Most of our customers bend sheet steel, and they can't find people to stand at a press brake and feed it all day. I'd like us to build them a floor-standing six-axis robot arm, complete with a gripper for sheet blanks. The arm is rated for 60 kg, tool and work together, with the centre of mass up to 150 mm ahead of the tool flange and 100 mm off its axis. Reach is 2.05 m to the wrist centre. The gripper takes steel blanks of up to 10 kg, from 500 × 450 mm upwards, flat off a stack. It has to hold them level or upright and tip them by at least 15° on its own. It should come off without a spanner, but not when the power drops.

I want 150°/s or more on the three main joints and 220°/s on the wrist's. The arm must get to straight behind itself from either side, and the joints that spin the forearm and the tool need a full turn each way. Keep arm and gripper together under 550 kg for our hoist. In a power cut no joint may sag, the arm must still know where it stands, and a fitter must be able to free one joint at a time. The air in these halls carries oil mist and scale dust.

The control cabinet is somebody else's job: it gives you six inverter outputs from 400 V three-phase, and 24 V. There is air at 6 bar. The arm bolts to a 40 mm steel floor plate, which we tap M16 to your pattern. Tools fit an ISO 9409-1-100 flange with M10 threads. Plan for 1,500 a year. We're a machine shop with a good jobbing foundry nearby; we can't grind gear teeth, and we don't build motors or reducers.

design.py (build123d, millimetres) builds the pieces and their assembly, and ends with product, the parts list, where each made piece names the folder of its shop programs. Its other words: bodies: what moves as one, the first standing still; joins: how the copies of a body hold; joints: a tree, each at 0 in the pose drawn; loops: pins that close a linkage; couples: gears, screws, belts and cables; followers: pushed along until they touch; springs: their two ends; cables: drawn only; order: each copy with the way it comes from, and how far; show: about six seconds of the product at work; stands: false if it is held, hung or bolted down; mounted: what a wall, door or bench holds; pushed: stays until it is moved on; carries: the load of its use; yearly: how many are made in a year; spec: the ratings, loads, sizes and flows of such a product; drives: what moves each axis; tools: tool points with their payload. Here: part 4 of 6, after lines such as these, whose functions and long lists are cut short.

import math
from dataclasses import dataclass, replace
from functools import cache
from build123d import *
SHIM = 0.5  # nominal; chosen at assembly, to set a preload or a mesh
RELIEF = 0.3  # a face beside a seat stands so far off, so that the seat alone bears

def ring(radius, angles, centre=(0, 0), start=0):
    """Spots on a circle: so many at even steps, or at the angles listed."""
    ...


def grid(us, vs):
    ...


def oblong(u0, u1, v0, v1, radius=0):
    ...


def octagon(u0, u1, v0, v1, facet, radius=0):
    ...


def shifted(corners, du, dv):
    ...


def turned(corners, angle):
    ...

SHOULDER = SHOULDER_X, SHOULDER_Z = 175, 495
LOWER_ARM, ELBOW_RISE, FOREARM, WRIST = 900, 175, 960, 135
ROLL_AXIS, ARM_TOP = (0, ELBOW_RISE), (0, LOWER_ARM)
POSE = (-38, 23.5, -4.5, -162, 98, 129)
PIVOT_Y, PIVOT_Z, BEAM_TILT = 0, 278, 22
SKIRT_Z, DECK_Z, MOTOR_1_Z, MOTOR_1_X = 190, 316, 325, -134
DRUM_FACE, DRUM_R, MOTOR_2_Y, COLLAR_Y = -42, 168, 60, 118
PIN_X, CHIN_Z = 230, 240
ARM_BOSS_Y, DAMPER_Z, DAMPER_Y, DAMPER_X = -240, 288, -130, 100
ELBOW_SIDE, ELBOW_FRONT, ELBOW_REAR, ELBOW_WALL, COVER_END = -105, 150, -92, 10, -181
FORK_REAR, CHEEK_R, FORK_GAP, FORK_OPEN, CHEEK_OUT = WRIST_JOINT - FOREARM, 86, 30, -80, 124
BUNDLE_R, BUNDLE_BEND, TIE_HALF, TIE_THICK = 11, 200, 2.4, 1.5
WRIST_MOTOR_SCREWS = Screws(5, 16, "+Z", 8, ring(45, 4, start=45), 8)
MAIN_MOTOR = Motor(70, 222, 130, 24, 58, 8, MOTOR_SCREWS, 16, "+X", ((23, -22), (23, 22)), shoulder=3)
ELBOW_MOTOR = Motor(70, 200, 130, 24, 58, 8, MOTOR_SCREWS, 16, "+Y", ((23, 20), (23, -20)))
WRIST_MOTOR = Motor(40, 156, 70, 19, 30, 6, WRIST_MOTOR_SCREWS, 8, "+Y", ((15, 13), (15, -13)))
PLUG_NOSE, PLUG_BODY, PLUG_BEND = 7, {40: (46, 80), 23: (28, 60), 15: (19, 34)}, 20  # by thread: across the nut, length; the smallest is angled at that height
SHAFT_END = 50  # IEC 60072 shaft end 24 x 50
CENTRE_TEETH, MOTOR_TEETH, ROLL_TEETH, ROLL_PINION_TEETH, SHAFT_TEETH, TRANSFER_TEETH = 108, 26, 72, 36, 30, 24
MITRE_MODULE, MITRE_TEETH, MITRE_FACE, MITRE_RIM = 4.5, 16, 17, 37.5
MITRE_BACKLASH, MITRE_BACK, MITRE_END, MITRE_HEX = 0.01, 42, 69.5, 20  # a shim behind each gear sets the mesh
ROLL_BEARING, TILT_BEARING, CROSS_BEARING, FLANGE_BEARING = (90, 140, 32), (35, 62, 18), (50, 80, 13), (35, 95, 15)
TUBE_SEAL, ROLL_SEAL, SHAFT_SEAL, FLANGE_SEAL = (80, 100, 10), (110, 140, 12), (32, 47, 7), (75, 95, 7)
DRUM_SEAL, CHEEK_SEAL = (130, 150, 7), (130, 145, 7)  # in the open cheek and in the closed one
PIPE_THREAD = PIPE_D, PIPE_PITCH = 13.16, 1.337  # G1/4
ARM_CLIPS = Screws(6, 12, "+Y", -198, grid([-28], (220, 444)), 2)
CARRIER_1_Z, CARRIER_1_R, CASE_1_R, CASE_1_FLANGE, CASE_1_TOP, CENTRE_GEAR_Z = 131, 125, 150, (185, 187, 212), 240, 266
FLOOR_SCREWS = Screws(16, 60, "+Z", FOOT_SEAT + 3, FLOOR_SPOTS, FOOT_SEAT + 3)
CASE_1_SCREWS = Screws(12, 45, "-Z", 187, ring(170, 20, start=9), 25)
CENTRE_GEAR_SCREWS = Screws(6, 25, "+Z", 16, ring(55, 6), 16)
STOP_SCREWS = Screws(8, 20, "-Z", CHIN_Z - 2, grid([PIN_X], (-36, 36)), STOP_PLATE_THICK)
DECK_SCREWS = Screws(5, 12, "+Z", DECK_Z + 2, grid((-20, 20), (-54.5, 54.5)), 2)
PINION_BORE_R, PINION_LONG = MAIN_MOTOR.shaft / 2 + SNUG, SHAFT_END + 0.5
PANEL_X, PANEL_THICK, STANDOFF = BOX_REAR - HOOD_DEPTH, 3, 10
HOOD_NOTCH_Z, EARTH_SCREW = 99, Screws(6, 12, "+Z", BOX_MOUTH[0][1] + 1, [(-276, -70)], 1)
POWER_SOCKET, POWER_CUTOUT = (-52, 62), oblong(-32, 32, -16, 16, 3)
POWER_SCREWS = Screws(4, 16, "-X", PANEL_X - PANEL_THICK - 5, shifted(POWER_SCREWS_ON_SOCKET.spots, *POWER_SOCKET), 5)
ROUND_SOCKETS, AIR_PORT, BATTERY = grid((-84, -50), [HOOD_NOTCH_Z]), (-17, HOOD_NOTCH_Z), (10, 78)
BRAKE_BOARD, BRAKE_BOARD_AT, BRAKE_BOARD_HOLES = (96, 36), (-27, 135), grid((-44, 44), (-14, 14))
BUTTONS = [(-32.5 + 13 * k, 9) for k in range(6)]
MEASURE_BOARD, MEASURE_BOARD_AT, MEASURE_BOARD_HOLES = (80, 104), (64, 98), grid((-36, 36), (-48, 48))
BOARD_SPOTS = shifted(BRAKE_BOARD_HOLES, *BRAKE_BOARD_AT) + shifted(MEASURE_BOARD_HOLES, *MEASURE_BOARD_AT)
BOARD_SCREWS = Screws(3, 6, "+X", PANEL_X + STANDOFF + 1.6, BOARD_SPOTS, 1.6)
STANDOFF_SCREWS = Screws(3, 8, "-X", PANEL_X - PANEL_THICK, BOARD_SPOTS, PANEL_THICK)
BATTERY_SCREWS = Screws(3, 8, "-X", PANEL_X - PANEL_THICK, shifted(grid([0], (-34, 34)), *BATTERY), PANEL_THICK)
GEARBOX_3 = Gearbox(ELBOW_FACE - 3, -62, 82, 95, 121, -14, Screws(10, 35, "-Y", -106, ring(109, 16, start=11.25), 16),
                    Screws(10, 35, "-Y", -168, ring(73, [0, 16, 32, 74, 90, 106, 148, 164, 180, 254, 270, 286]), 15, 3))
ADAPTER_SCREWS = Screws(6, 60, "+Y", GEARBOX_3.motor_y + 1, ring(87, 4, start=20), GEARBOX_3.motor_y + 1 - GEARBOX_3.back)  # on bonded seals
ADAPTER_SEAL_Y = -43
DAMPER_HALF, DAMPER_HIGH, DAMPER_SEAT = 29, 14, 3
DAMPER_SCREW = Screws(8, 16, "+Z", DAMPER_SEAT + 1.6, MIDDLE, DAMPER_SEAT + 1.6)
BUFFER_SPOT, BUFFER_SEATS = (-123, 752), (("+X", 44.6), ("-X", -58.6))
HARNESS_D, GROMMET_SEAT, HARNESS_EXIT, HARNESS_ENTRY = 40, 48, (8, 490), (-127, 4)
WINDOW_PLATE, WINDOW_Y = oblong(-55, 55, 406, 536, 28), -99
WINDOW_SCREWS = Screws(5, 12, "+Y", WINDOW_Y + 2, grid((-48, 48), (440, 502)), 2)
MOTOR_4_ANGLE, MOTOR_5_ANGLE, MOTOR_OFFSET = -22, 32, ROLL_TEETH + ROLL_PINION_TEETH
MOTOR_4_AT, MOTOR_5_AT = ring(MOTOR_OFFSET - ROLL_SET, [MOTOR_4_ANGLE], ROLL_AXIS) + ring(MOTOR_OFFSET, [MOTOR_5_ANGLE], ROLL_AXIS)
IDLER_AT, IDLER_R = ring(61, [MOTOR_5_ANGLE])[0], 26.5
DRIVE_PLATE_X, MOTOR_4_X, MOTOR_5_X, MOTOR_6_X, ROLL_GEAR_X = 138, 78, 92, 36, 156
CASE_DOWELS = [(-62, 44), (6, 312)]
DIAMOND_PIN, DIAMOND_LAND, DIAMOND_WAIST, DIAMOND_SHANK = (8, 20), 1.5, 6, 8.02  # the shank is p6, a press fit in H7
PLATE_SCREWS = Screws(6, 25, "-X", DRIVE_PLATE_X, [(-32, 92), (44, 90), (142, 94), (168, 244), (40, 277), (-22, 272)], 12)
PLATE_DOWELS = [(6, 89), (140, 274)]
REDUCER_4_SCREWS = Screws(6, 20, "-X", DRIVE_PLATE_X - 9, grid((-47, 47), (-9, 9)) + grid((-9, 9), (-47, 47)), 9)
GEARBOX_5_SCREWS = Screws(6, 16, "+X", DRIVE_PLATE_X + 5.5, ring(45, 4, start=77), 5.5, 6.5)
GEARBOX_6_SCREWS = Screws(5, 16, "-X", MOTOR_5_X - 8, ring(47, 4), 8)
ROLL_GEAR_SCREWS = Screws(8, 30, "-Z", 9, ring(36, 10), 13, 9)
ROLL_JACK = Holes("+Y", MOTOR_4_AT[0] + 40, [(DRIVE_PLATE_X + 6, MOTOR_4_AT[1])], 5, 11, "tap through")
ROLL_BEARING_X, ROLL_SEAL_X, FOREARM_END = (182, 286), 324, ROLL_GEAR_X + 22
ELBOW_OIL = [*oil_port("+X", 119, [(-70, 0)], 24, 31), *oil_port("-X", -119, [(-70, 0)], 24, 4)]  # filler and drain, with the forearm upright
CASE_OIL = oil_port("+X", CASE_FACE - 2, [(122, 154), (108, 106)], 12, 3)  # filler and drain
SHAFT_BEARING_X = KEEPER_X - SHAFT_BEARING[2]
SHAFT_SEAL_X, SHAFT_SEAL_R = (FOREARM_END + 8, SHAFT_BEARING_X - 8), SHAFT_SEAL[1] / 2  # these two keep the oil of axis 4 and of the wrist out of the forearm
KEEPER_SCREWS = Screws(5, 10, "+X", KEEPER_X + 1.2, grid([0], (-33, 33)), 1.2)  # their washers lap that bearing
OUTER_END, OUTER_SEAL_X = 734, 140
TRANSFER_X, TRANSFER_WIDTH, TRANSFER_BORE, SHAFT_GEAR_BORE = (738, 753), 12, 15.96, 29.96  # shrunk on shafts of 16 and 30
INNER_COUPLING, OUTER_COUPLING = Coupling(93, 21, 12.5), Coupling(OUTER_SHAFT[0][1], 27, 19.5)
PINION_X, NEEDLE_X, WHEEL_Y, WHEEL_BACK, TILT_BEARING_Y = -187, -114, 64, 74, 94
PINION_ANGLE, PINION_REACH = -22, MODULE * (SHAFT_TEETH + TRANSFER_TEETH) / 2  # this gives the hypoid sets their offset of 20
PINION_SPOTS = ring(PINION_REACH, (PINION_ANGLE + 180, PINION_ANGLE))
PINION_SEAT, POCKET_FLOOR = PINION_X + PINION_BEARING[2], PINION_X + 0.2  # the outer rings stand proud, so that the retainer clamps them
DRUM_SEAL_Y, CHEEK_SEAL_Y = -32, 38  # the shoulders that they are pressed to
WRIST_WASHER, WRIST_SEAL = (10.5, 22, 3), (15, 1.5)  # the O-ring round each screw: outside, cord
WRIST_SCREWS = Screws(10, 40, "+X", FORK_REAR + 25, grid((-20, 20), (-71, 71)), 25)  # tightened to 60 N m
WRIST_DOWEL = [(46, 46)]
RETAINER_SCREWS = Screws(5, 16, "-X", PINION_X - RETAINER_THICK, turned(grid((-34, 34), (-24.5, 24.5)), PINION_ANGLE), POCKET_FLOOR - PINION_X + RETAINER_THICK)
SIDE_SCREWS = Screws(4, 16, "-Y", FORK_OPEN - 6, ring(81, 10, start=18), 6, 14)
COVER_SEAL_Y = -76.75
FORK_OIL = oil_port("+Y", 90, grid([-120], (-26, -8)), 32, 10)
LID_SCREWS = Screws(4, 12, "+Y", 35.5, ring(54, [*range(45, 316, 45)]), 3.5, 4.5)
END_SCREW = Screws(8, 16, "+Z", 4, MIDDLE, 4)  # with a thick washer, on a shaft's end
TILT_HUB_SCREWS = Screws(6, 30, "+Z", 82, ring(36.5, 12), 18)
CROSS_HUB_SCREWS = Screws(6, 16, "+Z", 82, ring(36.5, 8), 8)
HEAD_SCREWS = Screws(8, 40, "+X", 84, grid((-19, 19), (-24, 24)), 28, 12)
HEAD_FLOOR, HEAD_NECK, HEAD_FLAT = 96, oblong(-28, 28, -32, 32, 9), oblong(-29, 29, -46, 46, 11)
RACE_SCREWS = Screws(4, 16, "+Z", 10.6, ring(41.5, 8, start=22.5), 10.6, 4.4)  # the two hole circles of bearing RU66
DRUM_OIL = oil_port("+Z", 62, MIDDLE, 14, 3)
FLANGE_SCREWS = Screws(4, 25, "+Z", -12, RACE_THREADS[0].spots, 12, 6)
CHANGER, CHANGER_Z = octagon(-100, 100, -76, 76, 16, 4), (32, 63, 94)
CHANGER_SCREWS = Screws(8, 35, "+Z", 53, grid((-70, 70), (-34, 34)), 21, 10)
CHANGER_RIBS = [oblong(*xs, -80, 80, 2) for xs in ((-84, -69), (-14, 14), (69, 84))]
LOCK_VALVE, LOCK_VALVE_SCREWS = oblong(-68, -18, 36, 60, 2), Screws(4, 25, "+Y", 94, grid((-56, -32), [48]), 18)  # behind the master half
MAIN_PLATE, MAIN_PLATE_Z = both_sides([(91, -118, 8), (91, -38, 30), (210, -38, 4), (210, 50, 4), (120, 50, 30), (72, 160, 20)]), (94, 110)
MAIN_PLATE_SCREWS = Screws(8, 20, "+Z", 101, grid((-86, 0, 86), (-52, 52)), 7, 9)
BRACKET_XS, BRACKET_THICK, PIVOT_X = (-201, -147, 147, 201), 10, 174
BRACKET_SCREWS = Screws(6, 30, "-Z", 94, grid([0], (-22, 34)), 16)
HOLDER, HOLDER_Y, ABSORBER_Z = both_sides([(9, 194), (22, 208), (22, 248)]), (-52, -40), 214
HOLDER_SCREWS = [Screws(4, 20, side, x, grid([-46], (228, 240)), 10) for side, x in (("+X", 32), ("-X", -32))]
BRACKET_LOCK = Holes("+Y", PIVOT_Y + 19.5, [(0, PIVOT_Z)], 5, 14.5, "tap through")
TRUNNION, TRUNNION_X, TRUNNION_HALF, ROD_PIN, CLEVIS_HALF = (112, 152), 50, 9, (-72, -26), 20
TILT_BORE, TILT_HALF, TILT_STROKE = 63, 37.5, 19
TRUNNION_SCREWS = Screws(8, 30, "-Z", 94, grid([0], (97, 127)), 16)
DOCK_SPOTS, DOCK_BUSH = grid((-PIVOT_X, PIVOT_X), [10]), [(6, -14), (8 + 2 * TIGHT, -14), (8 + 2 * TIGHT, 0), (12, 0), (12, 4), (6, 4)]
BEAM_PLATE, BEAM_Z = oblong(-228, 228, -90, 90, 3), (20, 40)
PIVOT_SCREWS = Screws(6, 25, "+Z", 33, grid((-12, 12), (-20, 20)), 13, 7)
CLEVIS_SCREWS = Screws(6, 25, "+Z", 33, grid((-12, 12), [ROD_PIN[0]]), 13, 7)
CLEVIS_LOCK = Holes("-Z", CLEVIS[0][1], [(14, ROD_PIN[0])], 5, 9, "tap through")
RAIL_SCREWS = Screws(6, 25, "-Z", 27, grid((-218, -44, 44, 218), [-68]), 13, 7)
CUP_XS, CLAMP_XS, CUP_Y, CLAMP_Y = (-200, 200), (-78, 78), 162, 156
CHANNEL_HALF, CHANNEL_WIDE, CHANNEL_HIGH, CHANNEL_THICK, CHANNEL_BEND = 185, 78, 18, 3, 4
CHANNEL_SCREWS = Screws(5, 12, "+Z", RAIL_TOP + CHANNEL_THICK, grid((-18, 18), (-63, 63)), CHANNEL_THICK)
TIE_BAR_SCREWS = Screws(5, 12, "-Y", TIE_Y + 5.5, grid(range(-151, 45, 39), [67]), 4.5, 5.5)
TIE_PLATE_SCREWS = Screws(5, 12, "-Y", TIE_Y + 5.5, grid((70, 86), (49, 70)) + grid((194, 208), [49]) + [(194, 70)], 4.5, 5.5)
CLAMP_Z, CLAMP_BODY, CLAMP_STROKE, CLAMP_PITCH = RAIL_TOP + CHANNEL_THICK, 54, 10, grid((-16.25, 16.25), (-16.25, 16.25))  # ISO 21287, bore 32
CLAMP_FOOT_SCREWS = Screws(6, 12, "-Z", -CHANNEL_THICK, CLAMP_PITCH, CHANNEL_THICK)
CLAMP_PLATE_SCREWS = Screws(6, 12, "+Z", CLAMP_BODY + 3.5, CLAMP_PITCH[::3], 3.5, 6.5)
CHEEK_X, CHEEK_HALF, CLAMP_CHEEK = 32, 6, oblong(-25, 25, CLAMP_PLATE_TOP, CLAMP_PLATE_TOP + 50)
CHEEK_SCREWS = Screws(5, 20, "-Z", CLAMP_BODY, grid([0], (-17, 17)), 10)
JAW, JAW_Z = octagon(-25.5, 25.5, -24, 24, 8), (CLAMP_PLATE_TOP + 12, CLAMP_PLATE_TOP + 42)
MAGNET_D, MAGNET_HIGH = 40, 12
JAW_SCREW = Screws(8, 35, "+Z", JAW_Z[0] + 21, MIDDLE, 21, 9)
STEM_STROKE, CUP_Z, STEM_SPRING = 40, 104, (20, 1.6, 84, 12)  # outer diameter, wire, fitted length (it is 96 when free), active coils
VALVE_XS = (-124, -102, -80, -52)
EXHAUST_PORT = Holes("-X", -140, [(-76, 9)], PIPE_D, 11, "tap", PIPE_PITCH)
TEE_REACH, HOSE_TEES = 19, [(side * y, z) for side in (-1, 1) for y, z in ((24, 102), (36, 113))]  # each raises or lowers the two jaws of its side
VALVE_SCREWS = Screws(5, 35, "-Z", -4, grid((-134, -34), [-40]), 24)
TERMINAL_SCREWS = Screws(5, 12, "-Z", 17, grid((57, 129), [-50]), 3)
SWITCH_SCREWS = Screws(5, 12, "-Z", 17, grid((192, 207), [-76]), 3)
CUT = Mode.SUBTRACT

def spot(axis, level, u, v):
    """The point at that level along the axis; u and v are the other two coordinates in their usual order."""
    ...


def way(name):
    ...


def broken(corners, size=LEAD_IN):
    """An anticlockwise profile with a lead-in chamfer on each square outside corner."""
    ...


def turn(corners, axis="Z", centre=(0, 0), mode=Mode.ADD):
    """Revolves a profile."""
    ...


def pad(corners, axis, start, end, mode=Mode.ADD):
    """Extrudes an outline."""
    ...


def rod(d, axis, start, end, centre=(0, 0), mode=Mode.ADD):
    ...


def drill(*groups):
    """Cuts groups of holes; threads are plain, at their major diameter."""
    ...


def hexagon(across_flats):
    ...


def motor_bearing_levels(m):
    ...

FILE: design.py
def changer_half(low, high):
    pad(CHANGER, "Z", low, high)
    pad(oblong(-134, 134, -30, 30, 2), "Z", low + 3, high - 3)  # air and signal modules
    for rib in CHANGER_RIBS:
        pad(rib, "Z", low, high)
    for side in (1, -1):
        for y in (-18, 0, 18):
            rod(7, "X", side * 130, side * 143, (y, (low + high) / 2))


def locking_cone(room=0, relief=0):
    level, top = CHANGER_Z[1], CHANGER_Z[1] + 18 + relief
    return [(0, level), (27 + room, level), (27 + room, top - 3), (24 + room, top), (0, top)]


def make_changer_master():
    with BuildPart() as master:
        changer_half(*CHANGER_Z[:2])
        turn(locking_cone())
        drill(*CHANGER_SCREWS.clear(), *LOCK_VALVE_SCREWS.tapped())
    return master.part


def make_changer_valve():
    with BuildPart() as valve:  # its spring keeps the changer locked
        pad(LOCK_VALVE, "Y", LOCK_VALVE_SCREWS.under(LOCK_VALVE_SCREWS.grip), LOCK_VALVE_SCREWS.seat)
        drill(*LOCK_VALVE_SCREWS.clear())
    return valve.part


def make_changer_tool():
    with BuildPart() as tool:
        changer_half(*CHANGER_Z[1:])
        turn(locking_cone(0.03, RELIEF), mode=CUT)
        drill(*MAIN_PLATE_SCREWS.tapped())
    return tool.part


ROD_END = (Pos(0, PIVOT_Y, PIVOT_Z) * Rot(-BEAM_TILT, 0, 0) * Pos(0, *ROD_PIN)).position - Vector(0, *TRUNNION)


def make_tilt_cylinder():
    h = TILT_HALF
    with BuildPart() as barrel:  # on the sizes of ISO 15552, with a trunnion; a sprung pin in each end cap locks the piston there
        pad(octagon(2 - h, h - 2, 2 - h, h - 2, 8, 4), "Z", 0, 100)
        pad(oblong(-h, h, -h, h, 6), "Z", -16, 18)
        pad(oblong(-h, h, -h, h, 6), "Z", 92, 122)
        rod(45, "Z", 122, 140)
        rod(26, "X", 0.2 - TRUNNION_X + TRUNNION_HALF, TRUNNION_X - TRUNNION_HALF - 0.2)
        rod(15.94, "X", -TRUNNION_X - TRUNNION_HALF, TRUNNION_X + TRUNNION_HALF)
        turn([(0, 62 - TILT_STROKE), (TILT_BORE / 2, 62 - TILT_STROKE), (TILT_BORE / 2, 84.1), (10.03, 84.1), (10.03, 140), (0, 140)], mode=CUT)
        for centre in grid((-28.25, 28.25), (-28.25, 28.25)):  # the end cap's screws
            turn(oblong(5.5, 6.5, 117, 122), "Z", centre, CUT)
            pad(shifted(hexagon(6), *centre), "Z", 117, 122, CUT)
    return barrel.part


def make_tilt_rod():
    reach = ROD_END.length
    with BuildPart() as piston:
        turn([(0, 62), (TILT_BORE / 2 - 0.05, 62), (TILT_BORE / 2 - 0.05, 84), (10, 84), (10, reach - 26), (0, reach - 26)])
        pad([(-9, reach - 30), (9, reach - 30), (14, reach + 13, 11), (-14, reach + 13, 11)], "X", -8.3, 8.3)
        pad(hexagon(24), "Z", reach - 40, reach - 32)
        rod(12.05, "X", -9, 9, (0, reach), CUT)
    return piston.part


def make_shock_absorber():
    with BuildPart() as absorber:
        turn(broken([(0, -19.5), (4, -19.5), (4, -14), (7, -14), (7, 0), (9.5, 0), (9.5, 6), (7, 6), (7, 40), (5, 40), (5, 48), (0, 48)]))
    return absorber.part


CLAMP_THREADS = [*CLAMP_FOOT_SCREWS.tapped(), *CLAMP_PLATE_SCREWS.tapped()]


def make_clamp_cylinder():
    with BuildPart() as body:
        pad(oblong(-23.5, 23.5, -23.5, 23.5, 3), "Z", 0, CLAMP_BODY)
        with Locations([(x, y, CLAMP_BODY / 2) for x, y in grid((-7, 0, 7), (-23.5, 23.5))]):
            Box(2.5, 4, CLAMP_BODY, mode=CUT)
        turn([(0, 12), (16, 12), (16, 24 + CLAMP_STROKE), (6.03, 24 + CLAMP_STROKE), (6.03, CLAMP_BODY), (0, CLAMP_BODY)], mode=CUT)
        drill(*CLAMP_THREADS)
    return body.part


def make_clamp_piston():
    with BuildPart() as piston:
        turn([(0, 12), (15.95, 12), (15.95, 24), (6, 24), (6, JAW_Z[0]), (0, JAW_Z[0])])
        drill(*JAW_SCREW.tapped())
    return piston.part


def make_pot_magnet():
    with BuildPart() as magnet:
        turn(broken(oblong(0, MAGNET_D / 2, JAW_Z[1] - MAGNET_HIGH, JAW_Z[1])))
        drill(*JAW_SCREW.clear(0, 3))
    return magnet.part


def make_stem_guide():
    with BuildPart() as guide:
        turn([(5.03, -24), (8, -24), (8, 0), (11, 0), (11, 3), (5.03, 3)])
    return guide.part


def make_stem_plunger():
    collar = 3 + STEM_SPRING[2]
    with BuildPart() as plunger:
        turn([(0, -44), (4.5, -44), (4.5, -33), (8, -32), (8, -24), (5, -24), (5, collar), (12, collar), (12, collar + 4), (0, collar + 4)])
        pad(hexagon(17), "Z", collar + 4, CUP_Z)
        pad(hexagon(11), "Z", -44, -35)  # the hose's union nut
        turn([(0, -44), (2, -44), (2, CUP_Z - 11), (6.58, CUP_Z - 11), (6.58, CUP_Z), (0, CUP_Z)], mode=CUT)  # G1/4
    return plunger.part


def make_suction_cup():
    with BuildPart() as cup:
        turn([(3, -9), (6.58, -9), (6.58, 0), (19, 0, 2), (19, 13), (25, 20, 1), (19, 26), (30, 35), (29, 36), (15, 27), (21, 20), (14, 13), (3, 13)])
    return cup.part


def make_valve_manifold():
    with BuildPart() as manifold:
        pad(oblong(EXHAUST_PORT.level, -27, -86, -34, 2), "Z", -4, BEAM_Z[0])
        drill(*VALVE_SCREWS.clear(), EXHAUST_PORT)
    return manifold.part


def make_silencer():
    with BuildPart() as silencer:
        turn([(3, -8), (PIPE_D / 2, -8), (PIPE_D / 2, 11), (5, 19, 2), (0, 19), (0, 16), (3, 16)])
        pad(hexagon(17), "Z", 0, 11)
        rod(6, "Z", -8, 16, mode=CUT)
    return silencer.part


def make_hose_tee():
    socket = [(0, 0), (4, 0), (4, 6), (5.2, 7), (5.2, TEE_REACH - 3), (3.5, TEE_REACH - 3), (3.5, TEE_REACH - 1.5), (5, TEE_REACH - 1.5), (5, TEE_REACH), (0, TEE_REACH)]
    with BuildPart() as tee:
        Box(9, 9, 9)
        for axis, side in (("X", 1), ("X", -1), ("Z", -1)):
            turn([(r, side * h) for r, h in socket], axis)
        rod(4, "X", -TEE_REACH, TEE_REACH, mode=CUT)
        turn([(0, 0), (1.4, 0), (1.4, -5), (2, -5), (2, -TEE_REACH), (0, -TEE_REACH)], mode=CUT)
    return tee.part


def make_solenoid_valve():
    with BuildPart() as valve:
        pad(oblong(-10.5, 10.5, -84, -48, 2), "Z", -32, -4)
        pad(oblong(-10, 10, -82, -56, 2), "Z", -62, -32)
        rod(16, "Y", -90, -80, (0, -18))
        rod(7, "Y", -84, -80, (0, -48))
    return valve.part


def make_terminal_row():
    with BuildPart() as row:
        pad(oblong(51, 135, -62, -38), "Z", 17, BEAM_Z[0])
        pad([(-84, 17), (-84, 2), (-74, 2), (-74, -14), (-36, -14), (-36, 17)], "X", 63, 123)
        with Locations([(x, -70, -2) for x in range(69, 123, 6)]):
            Box(0.8, 30, 26, mode=CUT)
        drill(*TERMINAL_SCREWS.clear())
    return row.part


def make_pressure_switch():
    with BuildPart() as switch:
        pad([(-68, 20), (-88, 20), (-88, -36), (-85, -36), (-85, 17), (-68, 17)], "X", 185, 214)
        pad(oblong(185, 215, -66, -36, 2), "Y", -96, -72)
        pad(oblong(189, 211, -62, -46), "Y", -96, -95, CUT)
        for x in (191, 200, 209):  # keys
            pad(oblong(x - 3.5, x + 3.5, -43, -39, 1.5), "Y", -97, -96)
        drill(*SWITCH_SCREWS.clear())
    return switch.part


# ================================================================ where the links stand
BASE = Pos(0, 0, FLOOR_SCREWS.length - FLOOR_SCREWS.grip)  # on the site's mounting plate, which takes the bolts' threads
FRAME = BASE * Rot(0, 0, POSE[0])
ARM = FRAME * Pos(SHOULDER_X, 0, SHOULDER_Z) * Rot(0, POSE[1], 0)
ELBOW = ARM * Pos(0, 0, LOWER_ARM) * Rot(0, POSE[2], 0)
ROLL = ELBOW * Pos(0, 0, ELBOW_RISE) * Rot(POSE[3], 0, 0)
FORK = ROLL * Pos(FOREARM, 0, 0)
TILT = FORK * Rot(0, POSE[4], 0)
Z_TO_X = Plane.YZ.location  # lays a part that is built along z along x
TOOL = TILT * Pos(WRIST, 0, 0) * Rot(POSE[5], 0, 0) * Z_TO_X
BEAM = TOOL * Pos(0, PIVOT_Y, PIVOT_Z) * Rot(-BEAM_TILT, 0, 0)
CYLINDER = TOOL * Pos(0, *TRUNNION) * Rot(math.degrees(math.atan2(-ROD_END.Y, ROD_END.Z)), 0, 0)
SHOULDER_SEAT, ARM_END, ROLL_SEAT = FRAME * Pos(SHOULDER_X, 0, SHOULDER_Z), ARM * Pos(0, 0, LOWER_ARM), ELBOW * Pos(0, *ROLL_AXIS)
REDUCER_4, IDLER = ELBOW * Pos(0, *MOTOR_4_AT), ROLL_SEAT * Pos(0, *IDLER_AT)
CLAMPS = [BEAM * Pos(x, y, CLAMP_Z) for x, y in grid(CLAMP_XS, (-CLAMP_Y, CLAMP_Y))]
STEMS = [BEAM * Pos(x, y, CLAMP_Z) for x, y in grid(CUP_XS, (-CUP_Y, CUP_Y))]


def on(link, side, level, centre=(0, 0), turned=0):
    """The place of a part that is built along z, with its z toward that side of a link."""
    return link * Plane(spot(side[1], level, *centre), x_dir=spot(side[1], 0, 1, 0), z_dir=way(side)).location * Rot(0, 0, turned)


def point(link, *at):
    return list((link * Pos(*at)).position)


def heading(link, toward):
    return list((link * Pos(way(toward) if isinstance(toward, str) else Vector(toward))).position - link.position)


MOTORS = {1: on(FRAME, "+Z", MOTOR_1_Z, (MOTOR_1_X, 0), 90), 2: on(SHOULDER_SEAT, "+Y", MOTOR_2_Y, turned=180), 3: on(ELBOW, "+Y", GEARBOX_3.motor_y, turned=180),
          4: on(ELBOW, "-X", MOTOR_4_X, MOTOR_4_AT, -90), 5: on(ELBOW, "-X", MOTOR_5_X, MOTOR_5_AT, -90), 6: on(ELBOW, "-X", MOTOR_6_X, ROLL_AXIS, 180)}
CROSS_SHAFT = TILT * Plane.ZX.location * Rot(0, 0, 90 - POSE[5] - 180 / MITRE_TEETH)
ROLL_PINION_TURN = MOTOR_4_ANGLE + 180 + 180 / ROLL_PINION_TEETH - (POSE[3] - MOTOR_4_ANGLE) * ROLL_TEETH / ROLL_PINION_TEETH

# ================================================================ the ways of cables
CARRIERS = {"base": BASE, "frame": FRAME, "lower arm": ARM, "elbow": ELBOW, "forearm": ROLL_SEAT, "tool": TOOL, "beam": BEAM}


def via(body, *places, link=None):
    """Corners of a cable's way that move with a body."""
    return [(body, Vector(point(CARRIERS[body] if link is None else link, *p))) for p in places]


def beside(corners, offset):
    """The way of one strand in a bundle that starts off its middle by the offset."""
    legs = [(q - p).normalized() for (_, p), (_, q) in zip(corners, corners[1:])]
    strand = []
    for (body, p), before, after in zip(corners, legs[:1] + legs, legs + legs[-1:]):
        offset -= before * (offset.dot(before + after) / before.dot(before + after))
        strand.append((body, p + offset))
    return strand


def cable(d, finish, corners, radius=60):
    """Rounds each corner as far as the radius, or its share of the straights beside it, allows."""
    legs = [q - p for (_, p), (_, q) in zip(corners, corners[1:])]
    turns = [0, *(math.tan(math.radians(a.get_angle(b)) / 2) + 0.02 for a, b in zip(legs, legs[1:])), 0]
    room = [(leg.length - 1) / (a + b) for leg, a, b in zip(legs, turns, turns[1:])]
    through = []
    for k, (body, p) in enumerate(corners):
        reach = turns[k] * min(radius, *room[max(k - 1, 0):k + 1])
        for leg, side in [(legs[k - 1], -1)] * (k > 0) + [(leg, 1) for leg in legs[k:k + 1]]:
            through.append([body, list(p + leg.normalized() * (side * reach)), list(leg.normalized())])
    return {"d": d, "finish": finish, "through": through}


# The tool bundle: it leaves the hood, lies round the base, and climbs the arm outside with slack for the wrist.
BUNDLE = (via("base", (-310, 70, HOOD_NOTCH_Z), (-310, 200, HOOD_NOTCH_Z), (-290, 300, 13), (-60, 330, 13), (190, 190, 13), (312, 60, 13), (296, -70, 13), (232, -270, 13),
              (110, -400, 13), (-24, -420, 13))
          + via("frame", (112, -262, 70), (67, -217, 200), (67, -217, 290))
          + via("lower arm", (-62, -250, -142), (-76, -252, 20), (0, -247, 120), (0, -247, 230), (22, -252, 420), (-14, -256, 530), (-50, -254, 650), (-62, -256, 812))
          + via("elbow", (90, -280, -10), (180, -216, 38), (226, -130, 56), (236, -60, 50), (246, 20, 12), (300, 66, 20), (450, 30, 34), (606, 6, 50), (640, -84, 150), (770, -112, 150))
          + via("forearm", (880, -138, -52), (986, -150, -76), (936, -104, -140), (830, -110, -70), (700, -118, 16), (650, -20, 90), (570, 44, 58), (444, 55, 64),
                (404, 56, 65), (408, 98, -40), (490, 10, -92), (596, -92, -30), (700, -142, -4), (850, -152, 14))
          + via("tool", (-76, -100, -38), (-120, 0, -12), (-120, 0, CHANGER_Z[0] + 3)))
STRANDS = ring(BUNDLE_R - 4, 5)
TIED_LEGS = (14, 18, 21, 22, 26, 34, 36, 37, 43)

# ================================================================ every copy, in the order of assembly
PLACES, BODIES, JOINS = {}, {"base": []}, []


def put(piece, body, *places):
    """Adds copies of a piece to a body, and gives their names."""
    known = PLACES.setdefault(piece, [])
    names = [f"{piece}-{len(known) + k + 1}" for k in range(len(places))]
    known += places
    BODIES.setdefault(body, []).extend(names)
    return names


def pressed(names, seat):
    JOINS.extend([name, seat, "press"] for name in names)
    return names


def bearing(name, place, outer_body, inner_body, housing=None, shaft=None):
    outer, inner = put(f"{name} outer ring", outer_body, place), put(f"{name} inner ring", inner_body, place)
    return (pressed(outer, housing) if housing else outer) + (pressed(inner, shaft) if shaft else inner)


class Steps(list):
    """The order in which a group goes together."""

    def start(self, names):
        self.append({"put": names})
        return self

    def fit(self, names, link, side, travel):
        self.append({"put": names, "from": heading(link, side), "travel": travel})

    def screw(self, screws, body, *links, travel=0):
        for link in links:
            places = [on(link, screws.side, screws.seat, s) for s in screws.spots]
            self.fit(put(f"Screw M{screws.size}x{screws.length}", body, *places), link, screws.side, travel or screws.length + screws.sunk + 2)

    def washers(self, piece, screws, thick, body, link, turned=0, side=None, travel=20):
        """What lies under the screws' heads."""
        self.fit(put(piece, body, *(on(link, screws.side, screws.under(thick), s, turned) for s in screws.spots)), link, side or screws.side, travel)

    def clip(self, screws, body, link, turned, side=None, travel=20):
        self.washers("Harness clip", screws, screws.grip, body, link, turned, side, travel)
        self.screw(screws, body, link)

    def lock(self, hole, body, *links):
        """A set screw that bears on a pin."""
        self.fit(put("Set screw", body, *(on(link, hole.side, hole.level, hole.spots[0]) * Pos(0, 0, 9 - hole.depth) for link in links)), links[0], hole.side, 30)

    def locate(self, spots, seat, side):
        """A dowel and a diamond pin in one of the two faces that meet at the elbow's front."""
        (u0, v0), (u1, v1) = spots
        sign = way(side).X
        level, angle = ELBOW_FRONT - sign * DIAMOND_PIN[1] / 2, sign * math.degrees(math.atan2(v1 - v0, u1 - u0))
        for piece, centre in zip(("Dowel 8x20", "Diamond pin"), spots):
            self.fit(pressed(put(piece, "elbow", on(ELBOW, side, level, centre, angle)), seat), ELBOW, side, 20)

    def stretch(self, names):
        self.append({"put": names, "in_place": "opened"})

    def mount(self, name, group, link, side, travel):
        self.append({"group": name, "steps": group})
        self.fit([f"@{name}"], link, side, travel)

    def secure(self, body, end, washer="End washer"):
        """A thick washer and a screw on a shaft's end."""
        self.fit(put(washer, body, end), end, "+Z", 70)
        self.screw(END_SCREW, body, end)


def motor(axis, name, m, body, turned=0):
    place = MOTORS[axis]
    return [*put(f"{name} stator", body, place), *put(f"{name} rotor", f"rotor {axis}", place * Rot(0, 0, turned)),
            *put(f"{name} bearing", body, *(place * Pos(0, 0, z) for z in motor_bearing_levels(m))),
            *put(f"{name} brake", body, place), *put(f"{name} resolver", body, place), *put(f"{name} cap", body, place)]


def sockets(axis, m):
    return [(h.d, on(MOTORS[axis], h.side, h.level, h.spots[0])) for h in m.sockets]


def plug_in(steps, axis, m, body, *way_out):
    for thread, place in sockets(axis, m)[::-1]:
        steps.append({"put": put(f"Motor plug M{thread}", body, place), "path": [heading(place, (0, 0, PLUG_NOSE + 5)), *(heading(ELBOW, move) for move in way_out)]})


def main_motor(steps, axis, name, m, body, turned=0, travel=90):
    place = MOTORS[axis]
    unit = Steps().start(motor(axis, name, m, body, turned))
    unit.stretch(put("Motor O-ring", body, place * Pos(0, 0, -3.25)))
    if axis == 1:
        pinion = place * Pos(0, 0, SHAFT_END - m.reach - PINION_LONG) * Rot(0, 0, turned)
        unit.fit(put("Motor pinion", "rotor 1", pinion), place, "-Z", 60)
        unit.secure("rotor 1", on(pinion, "-Z", 0), "Pinion washer")
    steps.mount(f"motor {axis}", unit, place, "+Z", travel)
    steps.screw(m.screws, body, place)


def turning_frame():
    gearbox = Steps().start([*put("Gearbox 1 case", "frame", FRAME), *put("Gearbox 1 carrier", "base", BASE),
                             *put("Gearbox 1 input", "centre gear", FRAME * Pos(0, 0, CENTRE_GEAR_Z))])
    gearbox.fit(put("Centre gear", "centre gear", FRAME * Pos(0, 0, CENTRE_GEAR_Z)), FRAME, "+Z", 30)
    gearbox.screw(CENTRE_GEAR_SCREWS, "centre gear", FRAME * Pos(0, 0, CENTRE_GEAR_Z))
    gearbox.fit(pressed(put("Harness tube", "base", BASE * Pos(0, 0, CARRIER_1_Z)), "Gearbox 1 carrier-1"), BASE, "-Z", 200)
    gearbox.stretch(put("Gearbox 1 O-ring", "frame", FRAME * Pos(0, 0, 224)))
    steps = Steps().start(put("Frame", "frame", FRAME))
    steps.fit(pressed(put("Tube seal", "frame", on(FRAME, "-Z", DECK_Z - 5)), "Frame-1"), FRAME, "-Z", 130)
    steps.mount("gearbox 1", gearbox, FRAME, "-Z", 150)
    steps.screw(CASE_1_SCREWS, "frame", FRAME)
    steps.fit(put("Stop pin", "frame", FRAME * Pos(PIN_X, 0, CHIN_Z - 88)), FRAME, "-Z", 50)
    steps.fit(put("Stop plate", "frame", FRAME), FRAME, "-Z", 100)
    steps.screw(STOP_SCREWS, "frame", FRAME)
    plate = Steps().start(put("Deck plate", "frame", FRAME))
    plate.stretch(put("Tube grommet", "frame", FRAME * Pos(0, 0, DECK_Z)))
    steps.mount("deck plate", plate, FRAME, "+Z", 20)
    screws = put("Screw M5x12", "frame", *(on(FRAME, DECK_SCREWS.side, DECK_SCREWS.seat, s) for s in DECK_SCREWS.spots))
    steps.append({"put": screws, "path": [heading(FRAME, (0, 0, 40)), heading(FRAME, (-300, 0, 0))]})  # in over the seat of motor 1, under the drum
    main_motor(steps, 1, "Main motor", MAIN_MOTOR, "frame", 180 / MOTOR_TEETH - 90)
    return steps


def main_gearbox(axis, g, seat, body, link):
    steps = Steps().start([*put(f"Gearbox {axis} case", body, seat), *put(f"Gearbox {axis} carrier", "lower arm", link),
                           *put(f"Gearbox {axis} input", f"rotor {axis}", MOTORS[axis])])
    steps.stretch(put(f"Gearbox {axis} O-ring", body, on(seat, "+Y", g.back - 23)))
    return steps


def oil_plugs(steps, ports, link, body):
    for port in ports[1::2]:
        steps.fit(put("Oil plug", body, *(on(link, port.side, port.level, s) for s in port.spots)), link, port.side, 16)


def lower_arm():
    steps = Steps().start(put("Lower arm", "lower arm", ARM))
    steps.clip(ARM_CLIPS, "lower arm", ARM, 0, travel=110)
    plate = Steps().start(put("Window plate", "lower arm", ARM))
    plate.stretch(put("Arm grommet", "lower arm", on(ARM, "+Y", WINDOW_Y, HARNESS_EXIT)))
    steps.mount("window plate", plate, ARM, "+Y", 20)
    steps.screw(WINDOW_SCREWS, "lower arm", ARM)
    for (side, x), reach in zip(BUFFER_SEATS, (DAMPER_X, -DAMPER_X)):
        seat = on(ARM, side, reach, (DAMPER_Y, DAMPER_Z))
        steps.fit(put("Damper", "lower arm", seat), ARM, side, 20)
        steps.fit(put("Washer M8", "lower arm", seat * Pos(0, 0, DAMPER_SEAT)), ARM, side, 20)
        steps.fit(put("Button screw", "lower arm", seat * Pos(0, 0, DAMPER_SCREW.seat)), ARM, side, 30)
        steps.fit(put("Buffer", "lower arm", on(ARM, side, x, BUFFER_SPOT)), ARM, side, 20)
    return steps


def elbow():
    drive = main_gearbox(3, GEARBOX_3, ELBOW, "elbow", ARM_END)
    drive.fit(put("Motor adapter", "elbow", ELBOW), ELBOW, "+Y", 50)
    drive.washers("Bonded seal M6", ADAPTER_SCREWS, 1, "elbow", ELBOW)
    drive.screw(ADAPTER_SCREWS, "elbow", ELBOW)
    drive.stretch(put("Gearbox 3 O-ring", "elbow", on(ELBOW, "+Y", ADAPTER_SEAL_Y)))
    steps = Steps().start(put("Elbow housing", "elbow", ELBOW))
    steps.mount("drive 3", drive, ELBOW, "-Y", 140)
    steps.screw(GEARBOX_3.case_screws, "elbow", ELBOW)
    main_motor(steps, 3, "Elbow motor", ELBOW_MOTOR, "elbow", travel=310)
    steps.locate(CASE_DOWELS, "Elbow housing-1", "+X")
    oil_plugs(steps, ELBOW_OIL, ELBOW, "elbow")
    return steps

def wrist_motor(steps, axis):
    steps.fit(motor(axis, "Wrist motor", WRIST_MOTOR, "elbow"), ELBOW, "-X", 240)
    steps.screw(WRIST_MOTOR_SCREWS, "elbow", MOTORS[axis])


def wrist_drives():
    steps = Steps().start(put("Drive plate", "elbow", ELBOW))
    steps.fit([*put("Gearbox 5 case", "elbow", ROLL_SEAT), *put("Gearbox 5 output", "outer shaft", ROLL_SEAT), *put("Gearbox 5 idler", "idler 5", IDLER),
               *put("Gearbox 5 input", "rotor 5", MOTORS[5])], ELBOW, "-X", 60)
    steps.screw(GEARBOX_5_SCREWS, "elbow", ROLL_SEAT)
    output = on(REDUCER_4, "+X", 0, turned=ROLL_PINION_TURN)
    steps.fit([*put("Reducer 4 case", "elbow", REDUCER_4), *put("Reducer 4 output", "roll pinion", output), *put("Reducer 4 input", "rotor 4", MOTORS[4])], ELBOW, "-X", 80)
    steps.fit(pressed(put("Roll pinion", "roll pinion", output * Pos(0, 0, ROLL_GEAR_X)), "Reducer 4 output-1"), ELBOW, "+X", 30)
    steps.secure("roll pinion", output * Pos(0, 0, FOREARM_END), "Spline washer")
    steps.fit([*put("Gearbox 6 case", "elbow", ROLL_SEAT), *put("Gearbox 6 output", "inner shaft", ROLL_SEAT), *put("Gearbox 6 input", "rotor 6", MOTORS[6])], ELBOW, "-X", 180)
    steps.screw(GEARBOX_6_SCREWS, "elbow", ROLL_SEAT)
    return steps


def upper_arm():
    steps = Steps().start(put("Gear case", "elbow", ELBOW))
    rear, front = on(ROLL_SEAT, "+X", ROLL_BEARING_X[0]), on(ROLL_SEAT, "-X", ROLL_BEARING_X[1] + ROLL_BEARING[2])
    for place, side in ((rear, "-X"), (front, "+X")):
        steps.fit(bearing("Roll bearing", place, "elbow", "forearm", "Gear case-1", "Forearm-1"), ELBOW, side, 80)
    steps.fit(pressed(put("Roll seal", "elbow", on(ROLL_SEAT, "-X", ROLL_SEAL_X + ROLL_SEAL[2])), "Gear case-1"), ELBOW, "+X", 30)
    forearm = Steps().start(put("Forearm", "forearm", ROLL))
    for side, x in zip(("-X", "+X"), SHAFT_SEAL_X):
        forearm.fit(pressed(put("Shaft seal", "forearm", on(ROLL, side, x)), "Forearm-1"), ROLL, side, 40)
    steps.mount("forearm", forearm, ELBOW, "+X", 180)
    steps.fit(put("Roll shim", "forearm", on(ROLL, "-X", ROLL_BEARING_X[0])), ELBOW, "-X", 50)
    steps.fit(put("Roll gear", "forearm", on(ROLL, "+X", ROLL_GEAR_X)), ELBOW, "-X", 50)
    steps.screw(ROLL_GEAR_SCREWS, "forearm", on(ROLL, "+X", ROLL_GEAR_X))
    outer_shaft(steps)
    steps.locate(PLATE_DOWELS, "Gear case-1", "-X")
    steps.mount("wrist drives", wrist_drives(), ELBOW, "-X", 90)
    steps.screw(PLATE_SCREWS, "elbow", ELBOW, travel=130)
    steps.lock(ROLL_JACK, "elbow", ELBOW)
    steps.screw(REDUCER_4_SCREWS, "elbow", REDUCER_4, travel=130)
    inner_shaft(steps)
    for axis in (4, 5, 6):
        wrist_motor(steps, axis)
    oil_plugs(steps, CASE_OIL, ELBOW, "elbow")
    return steps


def outer_shaft(steps):
    """Its gear goes on while its rear end stands free behind the roll gear, on an anvil."""
    outer = Steps().start(put("Outer shaft", "outer shaft", ROLL_SEAT))
    outer.fit(bearing("Shaft bearing", on(ROLL, "+X", SHAFT_BEARING_X), "forearm", "outer shaft", "Forearm-1", "Outer shaft-1"), ROLL, "+X", 40)
    outer.stretch(put("Shaft O-ring", "outer shaft", on(ROLL, "+X", OUTER_SEAL_X)))
    steps.mount("outer shaft", outer, ROLL, "+X", 660)
    steps.washers("Keeper washer", KEEPER_SCREWS, KEEPER_SCREWS.grip, "forearm", ROLL, travel=30)
    steps.screw(KEEPER_SCREWS, "forearm", ROLL, travel=40)
    steps.fit(pressed(put("Shaft gear", "outer shaft", on(ROLL, "+X", TRANSFER_X[0], turned=PINION_ANGLE)), "Outer shaft-1"), ROLL, "+X", 30)
    steps.fit(pressed(put("Shaft needle bearing", "outer shaft", on(ROLL, "-X", TRANSFER_X[0] + TRANSFER_WIDTH)), "Shaft gear-1"), ROLL, "+X", 20)


def inner_shaft(steps):
    """It is pushed down the outer one, and then the clamp hubs of both are drawn shut."""
    inner = Steps().start(put("Inner shaft", "inner shaft", ROLL_SEAT))
    inner.fit(pressed(put("Inner gear", "inner shaft", on(ROLL, "+X", TRANSFER_X[1], turned=PINION_ANGLE)), "Inner shaft-1"), ROLL, "+X", 20)
    steps.mount("inner shaft", inner, ROLL, "+X", 700)
    for coupling, shaft, axis in ((OUTER_COUPLING, "Outer shaft", 5), (INNER_COUPLING, "Inner shaft", 6)):
        steps.screw(coupling.screw, shaft.lower(), ROLL_SEAT, travel=90)
        JOINS.append([f"Gearbox {axis} output-1", f"{shaft}-1", "clamp"])


def tilt_housing():
    spindle = TOOL * Pos(0, 0, -WRIST)
    steps = Steps().start(put("Tilt housing", "tilt housing", TILT))
    steps.append({"put": pressed(put("Mitre gear", "tool", spindle), "Tool flange-1"), "path": [heading(TILT, (-24, 0, 0)), heading(TILT, (0, 100, 0))]})
    steps.fit(pressed(put("Mitre gear", "cross shaft", CROSS_SHAFT), "Cross hub-1"), TILT, "+Y", 40)
    steps.fit(put("Mitre shim", "tool", spindle * Pos(0, 0, MITRE_BACK)), TILT, "+X", 40)
    steps.fit(put("Mitre shim", "cross shaft", CROSS_SHAFT * Pos(0, 0, MITRE_BACK)), TILT, "+Y", 40)
    steps.fit(pressed(put("Drum lid", "tilt housing", TILT), "Tilt housing-1"), TILT, "+Y", 40)
    steps.screw(LID_SCREWS, "tilt housing", TILT)
    steps.fit(bearing("Cross bearing", on(TILT, "+Y", 44), "tilt housing", "cross shaft", "Drum lid-1", "Cross hub-1"), TILT, "+Y", 30)
    steps.fit(put("Tilt shim", "cross shaft", on(TILT, "+Y", 44 + CROSS_BEARING[2])), TILT, "+Y", 30)  # sets wheel 6; the two at the ends set wheel 5 and the preload
    hub = Steps().start(put("Cross hub", "cross shaft", CROSS_SHAFT))
    hub.fit(put("Hypoid wheel 6", "cross shaft", CROSS_SHAFT), TILT, "-Y", 50)
    hub.screw(CROSS_HUB_SCREWS, "cross shaft", CROSS_SHAFT)
    steps.mount("cross shaft", hub, TILT, "+Y", 50)  # pressed in with 3.5 kN, of some 47 kN of thrust that the crossed rollers bear
    steps.secure("cross shaft", CROSS_SHAFT * Pos(0, 0, MITRE_END + 0.5))
    oil_plugs(steps, DRUM_OIL, TILT, "tilt housing")
    return steps


def wrist():
    steps = Steps().start(put("Wrist fork", "forearm", FORK))
    seal = pressed(put("Cheek seal", "forearm", on(FORK, "+Y", CHEEK_SEAL_Y - CHEEK_SEAL[2])), "Wrist fork-1")
    steps.append({"put": seal, "path": [heading(FORK, (0, -20, 0)), heading(FORK, (180, 0, 0))]})
    steps.mount("tilt housing", tilt_housing(), FORK, "-Y", 220)
    steps.fit(bearing("Tilt bearing", on(FORK, "+Y", TILT_BEARING_Y), "forearm", "cross shaft", "Wrist fork-1", "Cross hub-1"), FORK, "+Y", 40)
    steps.fit(put("Tilt shim", "forearm", on(FORK, "+Y", TILT_BEARING_Y + TILT_BEARING[2])), FORK, "+Y", 20)
    steps.fit(put("Circlip", "forearm", on(FORK, "+Y", TILT_BEARING_Y + TILT_BEARING[2] + SHIM)), FORK, "+Y", 20)
    steps.fit(pressed(put("Sealing cap", "forearm", on(FORK, "+Y", CHEEK_OUT - 8)), "Wrist fork-1"), FORK, "+Y", 20)
    steps.fit(pressed(put("Drum seal", "forearm", on(FORK, "-Y", DRUM_SEAL_Y)), "Wrist fork-1"), FORK, "-Y", 60)
    far = on(TILT, "-Y", 0)
    steps.fit(put("Hypoid wheel 5", "tilt housing", far), TILT, "-Y", 30)
    steps.fit(put("Tilt hub", "tilt housing", far), TILT, "-Y", 30)
    steps.screw(TILT_HUB_SCREWS, "tilt housing", far)
    cup, cone = bearing("Tilt bearing", on(FORK, "-Y", -TILT_BEARING_Y), "forearm", "tilt housing", "Wrist cover-1", "Tilt hub-1")
    steps.fit([cone], FORK, "-Y", 30)
    cover = Steps().start(put("Wrist cover", "forearm", FORK))
    cover.fit(put("Tilt shim", "forearm", on(FORK, "-Y", -TILT_BEARING_Y - TILT_BEARING[2])), FORK, "+Y", 50)
    cover.fit([cup], FORK, "+Y", 50)  # pressed in while the cover lies on the bench
    cover.stretch(put("Cover O-ring", "forearm", on(FORK, "+Y", COVER_SEAL_Y)))
    steps.mount("wrist cover", cover, FORK, "-Y", 60)
    steps.screw(SIDE_SCREWS, "forearm", FORK)
    for axis, centre in zip((5, 6), PINION_SPOTS):
        steps.fit(pressed(put("Pinion needle bearing", "forearm", on(FORK, "+X", NEEDLE_X, centre)), "Wrist fork-1"), FORK, "-X", 160)
        pinion = Steps().start(put(f"Hypoid pinion {axis}", f"pinion {axis}", FORK * Pos(0, *centre)))
        pinion.fit(put("Pinion shim", f"pinion {axis}", on(FORK, "+X", PINION_SEAT, centre)), FORK, "-X", 65)
        pinion.fit(bearing("Pinion bearing", on(FORK, "+X", PINION_X, centre), "forearm", f"pinion {axis}", None, f"Hypoid pinion {axis}-1"), FORK, "-X", 65)
        pinion.fit(put("Lock nut", f"pinion {axis}", on(FORK, "-X", PINION_X, centre)), FORK, "-X", 45)
        steps.mount(f"pinion {axis}", pinion, FORK, "-X", 200)
    steps.fit(put("Bearing retainer", "forearm", FORK), FORK, "-X", 60)
    steps.screw(RETAINER_SCREWS, "forearm", FORK)
    for axis, centre, x in zip((5, 6), PINION_SPOTS, TRANSFER_X):
        gear = put("Transfer gear", f"pinion {axis}", on(ROLL, "+X", x, centre, PINION_ANGLE + 180 / TRANSFER_TEETH))
        steps.fit(pressed(gear, f"Hypoid pinion {axis}-1"), FORK, "-X", 50)
    steps.fit(put("Screw O-ring", "forearm", *(on(FORK, "+X", FORK_REAR + 0.3 * WRIST_SEAL[1], s) for s in WRIST_SCREWS.spots)), FORK, "-X", 20)
    steps.fit(pressed(put("Dowel 8x20", "forearm", on(FORK, "+X", FORK_REAR - 10, WRIST_DOWEL[0])), "Wrist fork-1"), FORK, "-X", 30)
    head = Steps().start(put("Wrist head", "tilt housing", TILT))
    head.fit(pressed(put("Stem needle bearing", "tilt housing", on(TILT, "+X", 54)), "Wrist head-1"), TILT, "-X", 20)
    steps.mount("head", head, TILT, "+X", 50)
    steps.screw(HEAD_SCREWS, "tilt housing", TILT)
    race = on(TILT, "+X", HEAD_FLOOR)
    steps.fit([*put("Flange bearing outer ring", "tilt housing", race), *put("Flange bearing inner ring", "tool", TOOL * Pos(0, 0, HEAD_FLOOR - WRIST))], TILT, "+X", 40)
    steps.screw(RACE_SCREWS, "tilt housing", race)
    steps.fit(pressed(put("Flange seal", "tilt housing", on(TILT, "-X", 119)), "Wrist head-1"), TILT, "+X", 20)
    steps.fit(put("Tool flange", "tool", TOOL), TILT, "+X", 100)
    steps.screw(FLANGE_SCREWS, "tool", TOOL)
    steps.secure("tool", TOOL * Pos(0, 0, MITRE_END + 0.5 - WRIST))
    steps.fit(pressed(put("Flange cap", "tool", TOOL * Pos(0, 0, -14)), "Tool flange-1"), TOOL, "+Z", 20)
    oil_plugs(steps, FORK_OIL, FORK, "forearm")
    return steps


def connector_panel():
    outside = PANEL_X - PANEL_THICK
    steps = Steps().start(put("Connector plate", "base", BASE))
    steps.fit(put("Power socket", "base", on(BASE, "-X", outside, POWER_SOCKET)), BASE, "-X", 30)
    steps.screw(POWER_SCREWS, "base", BASE)
    steps.fit(put("Nut M4", "base", *(on(BASE, "+X", PANEL_X, s) for s in POWER_SCREWS.spots)), BASE, "+X", 20)
    for piece, centre in zip(("Signal socket", "User socket", "Air port"), (*ROUND_SOCKETS, AIR_PORT)):
        steps.fit(put(piece, "base", on(BASE, "-X", outside, centre)), BASE, "-X", 30)
        steps.fit(put("Socket nut", "base", on(BASE, "+X", PANEL_X, centre)), BASE, "+X", 30)
    steps.fit(put("Button boot", "base", *(on(BASE, "-X", outside, s) for s in shifted(BUTTONS, *BRAKE_BOARD_AT))), BASE, "-X", 15)
    steps.fit(put("Standoff", "base", *(on(BASE, "+X", PANEL_X, s) for s in BOARD_SPOTS)), BASE, "+X", 20)
    steps.screw(STANDOFF_SCREWS, "base", BASE)
    steps.fit(put("Brake board", "base", on(BASE, "-X", BOARD_SCREWS.seat, BRAKE_BOARD_AT, 180)), BASE, "+X", 20)
    steps.fit(put("Measurement board", "base", on(BASE, "+X", PANEL_X + STANDOFF, MEASURE_BOARD_AT)), BASE, "+X", 20)
    steps.screw(BOARD_SCREWS, "base", BASE)
    steps.fit(put("Battery", "base", BASE), BASE, "+X", 40)
    steps.screw(BATTERY_SCREWS, "base", BASE)
    return steps


def clamp_unit(k, place):
    top = Steps().start(put("Clamp plate", "beam", place))
    cheeks = [place * Pos(x, 0, 0) for x in (-CHEEK_X, CHEEK_X)]
    top.fit(put("Clamp cheek", "beam", *cheeks), BEAM, "+Z", 20)
    top.screw(CHEEK_SCREWS, "beam", *cheeks)
    steps = Steps().start([*put("Clamp cylinder", "beam", place), *put("Clamp piston", f"jaw {k}", place)])
    steps.mount(f"clamp top {k}", top, BEAM, "+Z", 40)
    steps.screw(CLAMP_PLATE_SCREWS, "beam", place)
    steps.fit(put("Clamp jaw", f"jaw {k}", place), BEAM, "+Z", 50)
    steps.fit(put("Pot magnet", f"jaw {k}", place), BEAM, "+Z", 30)
    steps.screw(JAW_SCREW, f"jaw {k}", place)
    return steps


def gripper_beam():
    steps = Steps().start(put("Beam plate", "beam", BEAM))
    for place in (BEAM * Pos(x, 0, 0) for x in (-PIVOT_X, PIVOT_X)):
        block = put("Pivot block", "beam", place)
        steps.fit(block, BEAM, "-Z", 20)
        steps.fit(pressed(put("Pivot bush", "beam", on(place, "+X", -20)), block[0]), BEAM, "+X", 50)
        steps.screw(PIVOT_SCREWS, "beam", place)
    steps.fit(put("Clevis", "beam", BEAM), BEAM, "-Z", 20)
    steps.screw(CLEVIS_SCREWS, "beam", BEAM)
    for side in (BEAM, BEAM * Rot(0, 0, 180)):
        steps.fit(put("Beam rail", "beam", side), BEAM, "+Z", 20)
        steps.screw(RAIL_SCREWS, "beam", side)
        for piece, screws in (("Tie bar", TIE_BAR_SCREWS), ("Tie plate", TIE_PLATE_SCREWS)):
            steps.fit(put(piece, "beam", side), side, "-Y", 20)
            steps.screw(screws, "beam", side)
    for piece, xs in (("Cup channel", CUP_XS), ("Clamp channel", CLAMP_XS)):
        places = [BEAM * Pos(x, 0, 0) for x in xs]
        steps.fit(put(piece, "beam", *places), BEAM, "+Z", 20)
        steps.screw(CHANNEL_SCREWS, "beam", *places)
    for k, place in enumerate(CLAMPS, 1):
        steps.mount(f"clamp {k}", clamp_unit(k, place), BEAM, "+Z", 30)
        steps.screw(CLAMP_FOOT_SCREWS, "beam", place)
    for k, place in enumerate(STEMS, 1):
        steps.fit([*put("Stem guide", "beam", place), *put("Stem plunger", f"stem {k}", place), *put("Stem spring", "beam", place * Pos(0, 0, 3))], BEAM, "+Z", 70)
        steps.fit(put("Stem nut", "beam", on(place, "-Z", -CHANNEL_THICK)), BEAM, "-Z", 50)
        steps.fit(put("Suction cup", f"stem {k}", place * Pos(0, 0, CUP_Z)), BEAM, "+Z", 20)
    steps.fit([*put("Valve manifold", "beam", BEAM), *put("Solenoid valve", "beam", *(BEAM * Pos(x, 0, 0) for x in VALVE_XS))], BEAM, "-Z", 30)
    steps.screw(VALVE_SCREWS, "beam", BEAM)
    steps.fit(put("Silencer", "beam", on(BEAM, "-X", EXHAUST_PORT.level, EXHAUST_PORT.spots[0])), BEAM, "-X", 20)
    steps.fit(put("Hose tee", "beam", *(BEAM * Pos(0, *centre) for centre in HOSE_TEES)), BEAM, "+Z", 40)
    for piece, screws in (("Terminal row", TERMINAL_SCREWS), ("Pressure switch", SWITCH_SCREWS)):
        steps.fit(put(piece, "beam", BEAM), BEAM, "-Z", 30)
        steps.screw(screws, "beam", BEAM)
    return steps


def gripper():
    steps = Steps().start(put("Main plate", "tool", TOOL))
    steps.fit(pressed(put("Docking bush", "tool", *(on(TOOL, "+Z", MAIN_PLATE_Z[1], s) for s in DOCK_SPOTS)), "Main plate-1"), TOOL, "+Z", 20)
    brackets, holders = [TOOL * Pos(x, 0, 0) for x in BRACKET_XS], [TOOL * Pos(x, 0, 0) for x in (-PIVOT_X, PIVOT_X)]
    steps.fit(put("Side bracket", "tool", *brackets), TOOL, "+Z", 20)
    steps.screw(BRACKET_SCREWS, "tool", *brackets)
    steps.fit(put("Absorber holder", "tool", *holders), TOOL, "-Y", 20)
    for screws in HOLDER_SCREWS:
        steps.screw(screws, "tool", *holders)
    steps.fit([*put("Tilt cylinder", "tilt cylinder", CYLINDER), *put("Tilt rod", "tilt rod", CYLINDER)], TOOL, "+Z", 60)
    for side, x in (("-X", -TRUNNION_X), ("+X", TRUNNION_X)):
        steps.fit(put("Trunnion block", "tool", TOOL * Pos(x, 0, 0)), TOOL, side, 30)
        steps.screw(TRUNNION_SCREWS, "tool", TOOL * Pos(x, 0, 0))
    steps.fit(put("Changer tool half", "tool", TOOL), TOOL, "-Z", 20)
    steps.screw(MAIN_PLATE_SCREWS, "tool", TOOL)
    steps.mount("beam", gripper_beam(), BEAM, "+Z", 120)
    for side, x, seat in (("-X", -PIVOT_X, "Side bracket-1"), ("+X", PIVOT_X, "Side bracket-4")):
        steps.fit(pressed(put("Dowel 12x60", "tool", on(TOOL, "+X", x - 30, (PIVOT_Y, PIVOT_Z))), seat), TOOL, side, 70)
    steps.fit(pressed(put("Dowel 12x50", "beam", on(BEAM, "+X", -25, ROD_PIN)), "Clevis-1"), BEAM, "+X", 60)
    steps.lock(CLEVIS_LOCK, "beam", BEAM)
    steps.lock(BRACKET_LOCK, "tool", *brackets[::3])
    steps.fit(put("Shock absorber", "tool", *(on(place, "-Y", HOLDER_Y[0], (0, ABSORBER_Z)) for place in holders)), TOOL, "-Y", 30)
    return steps
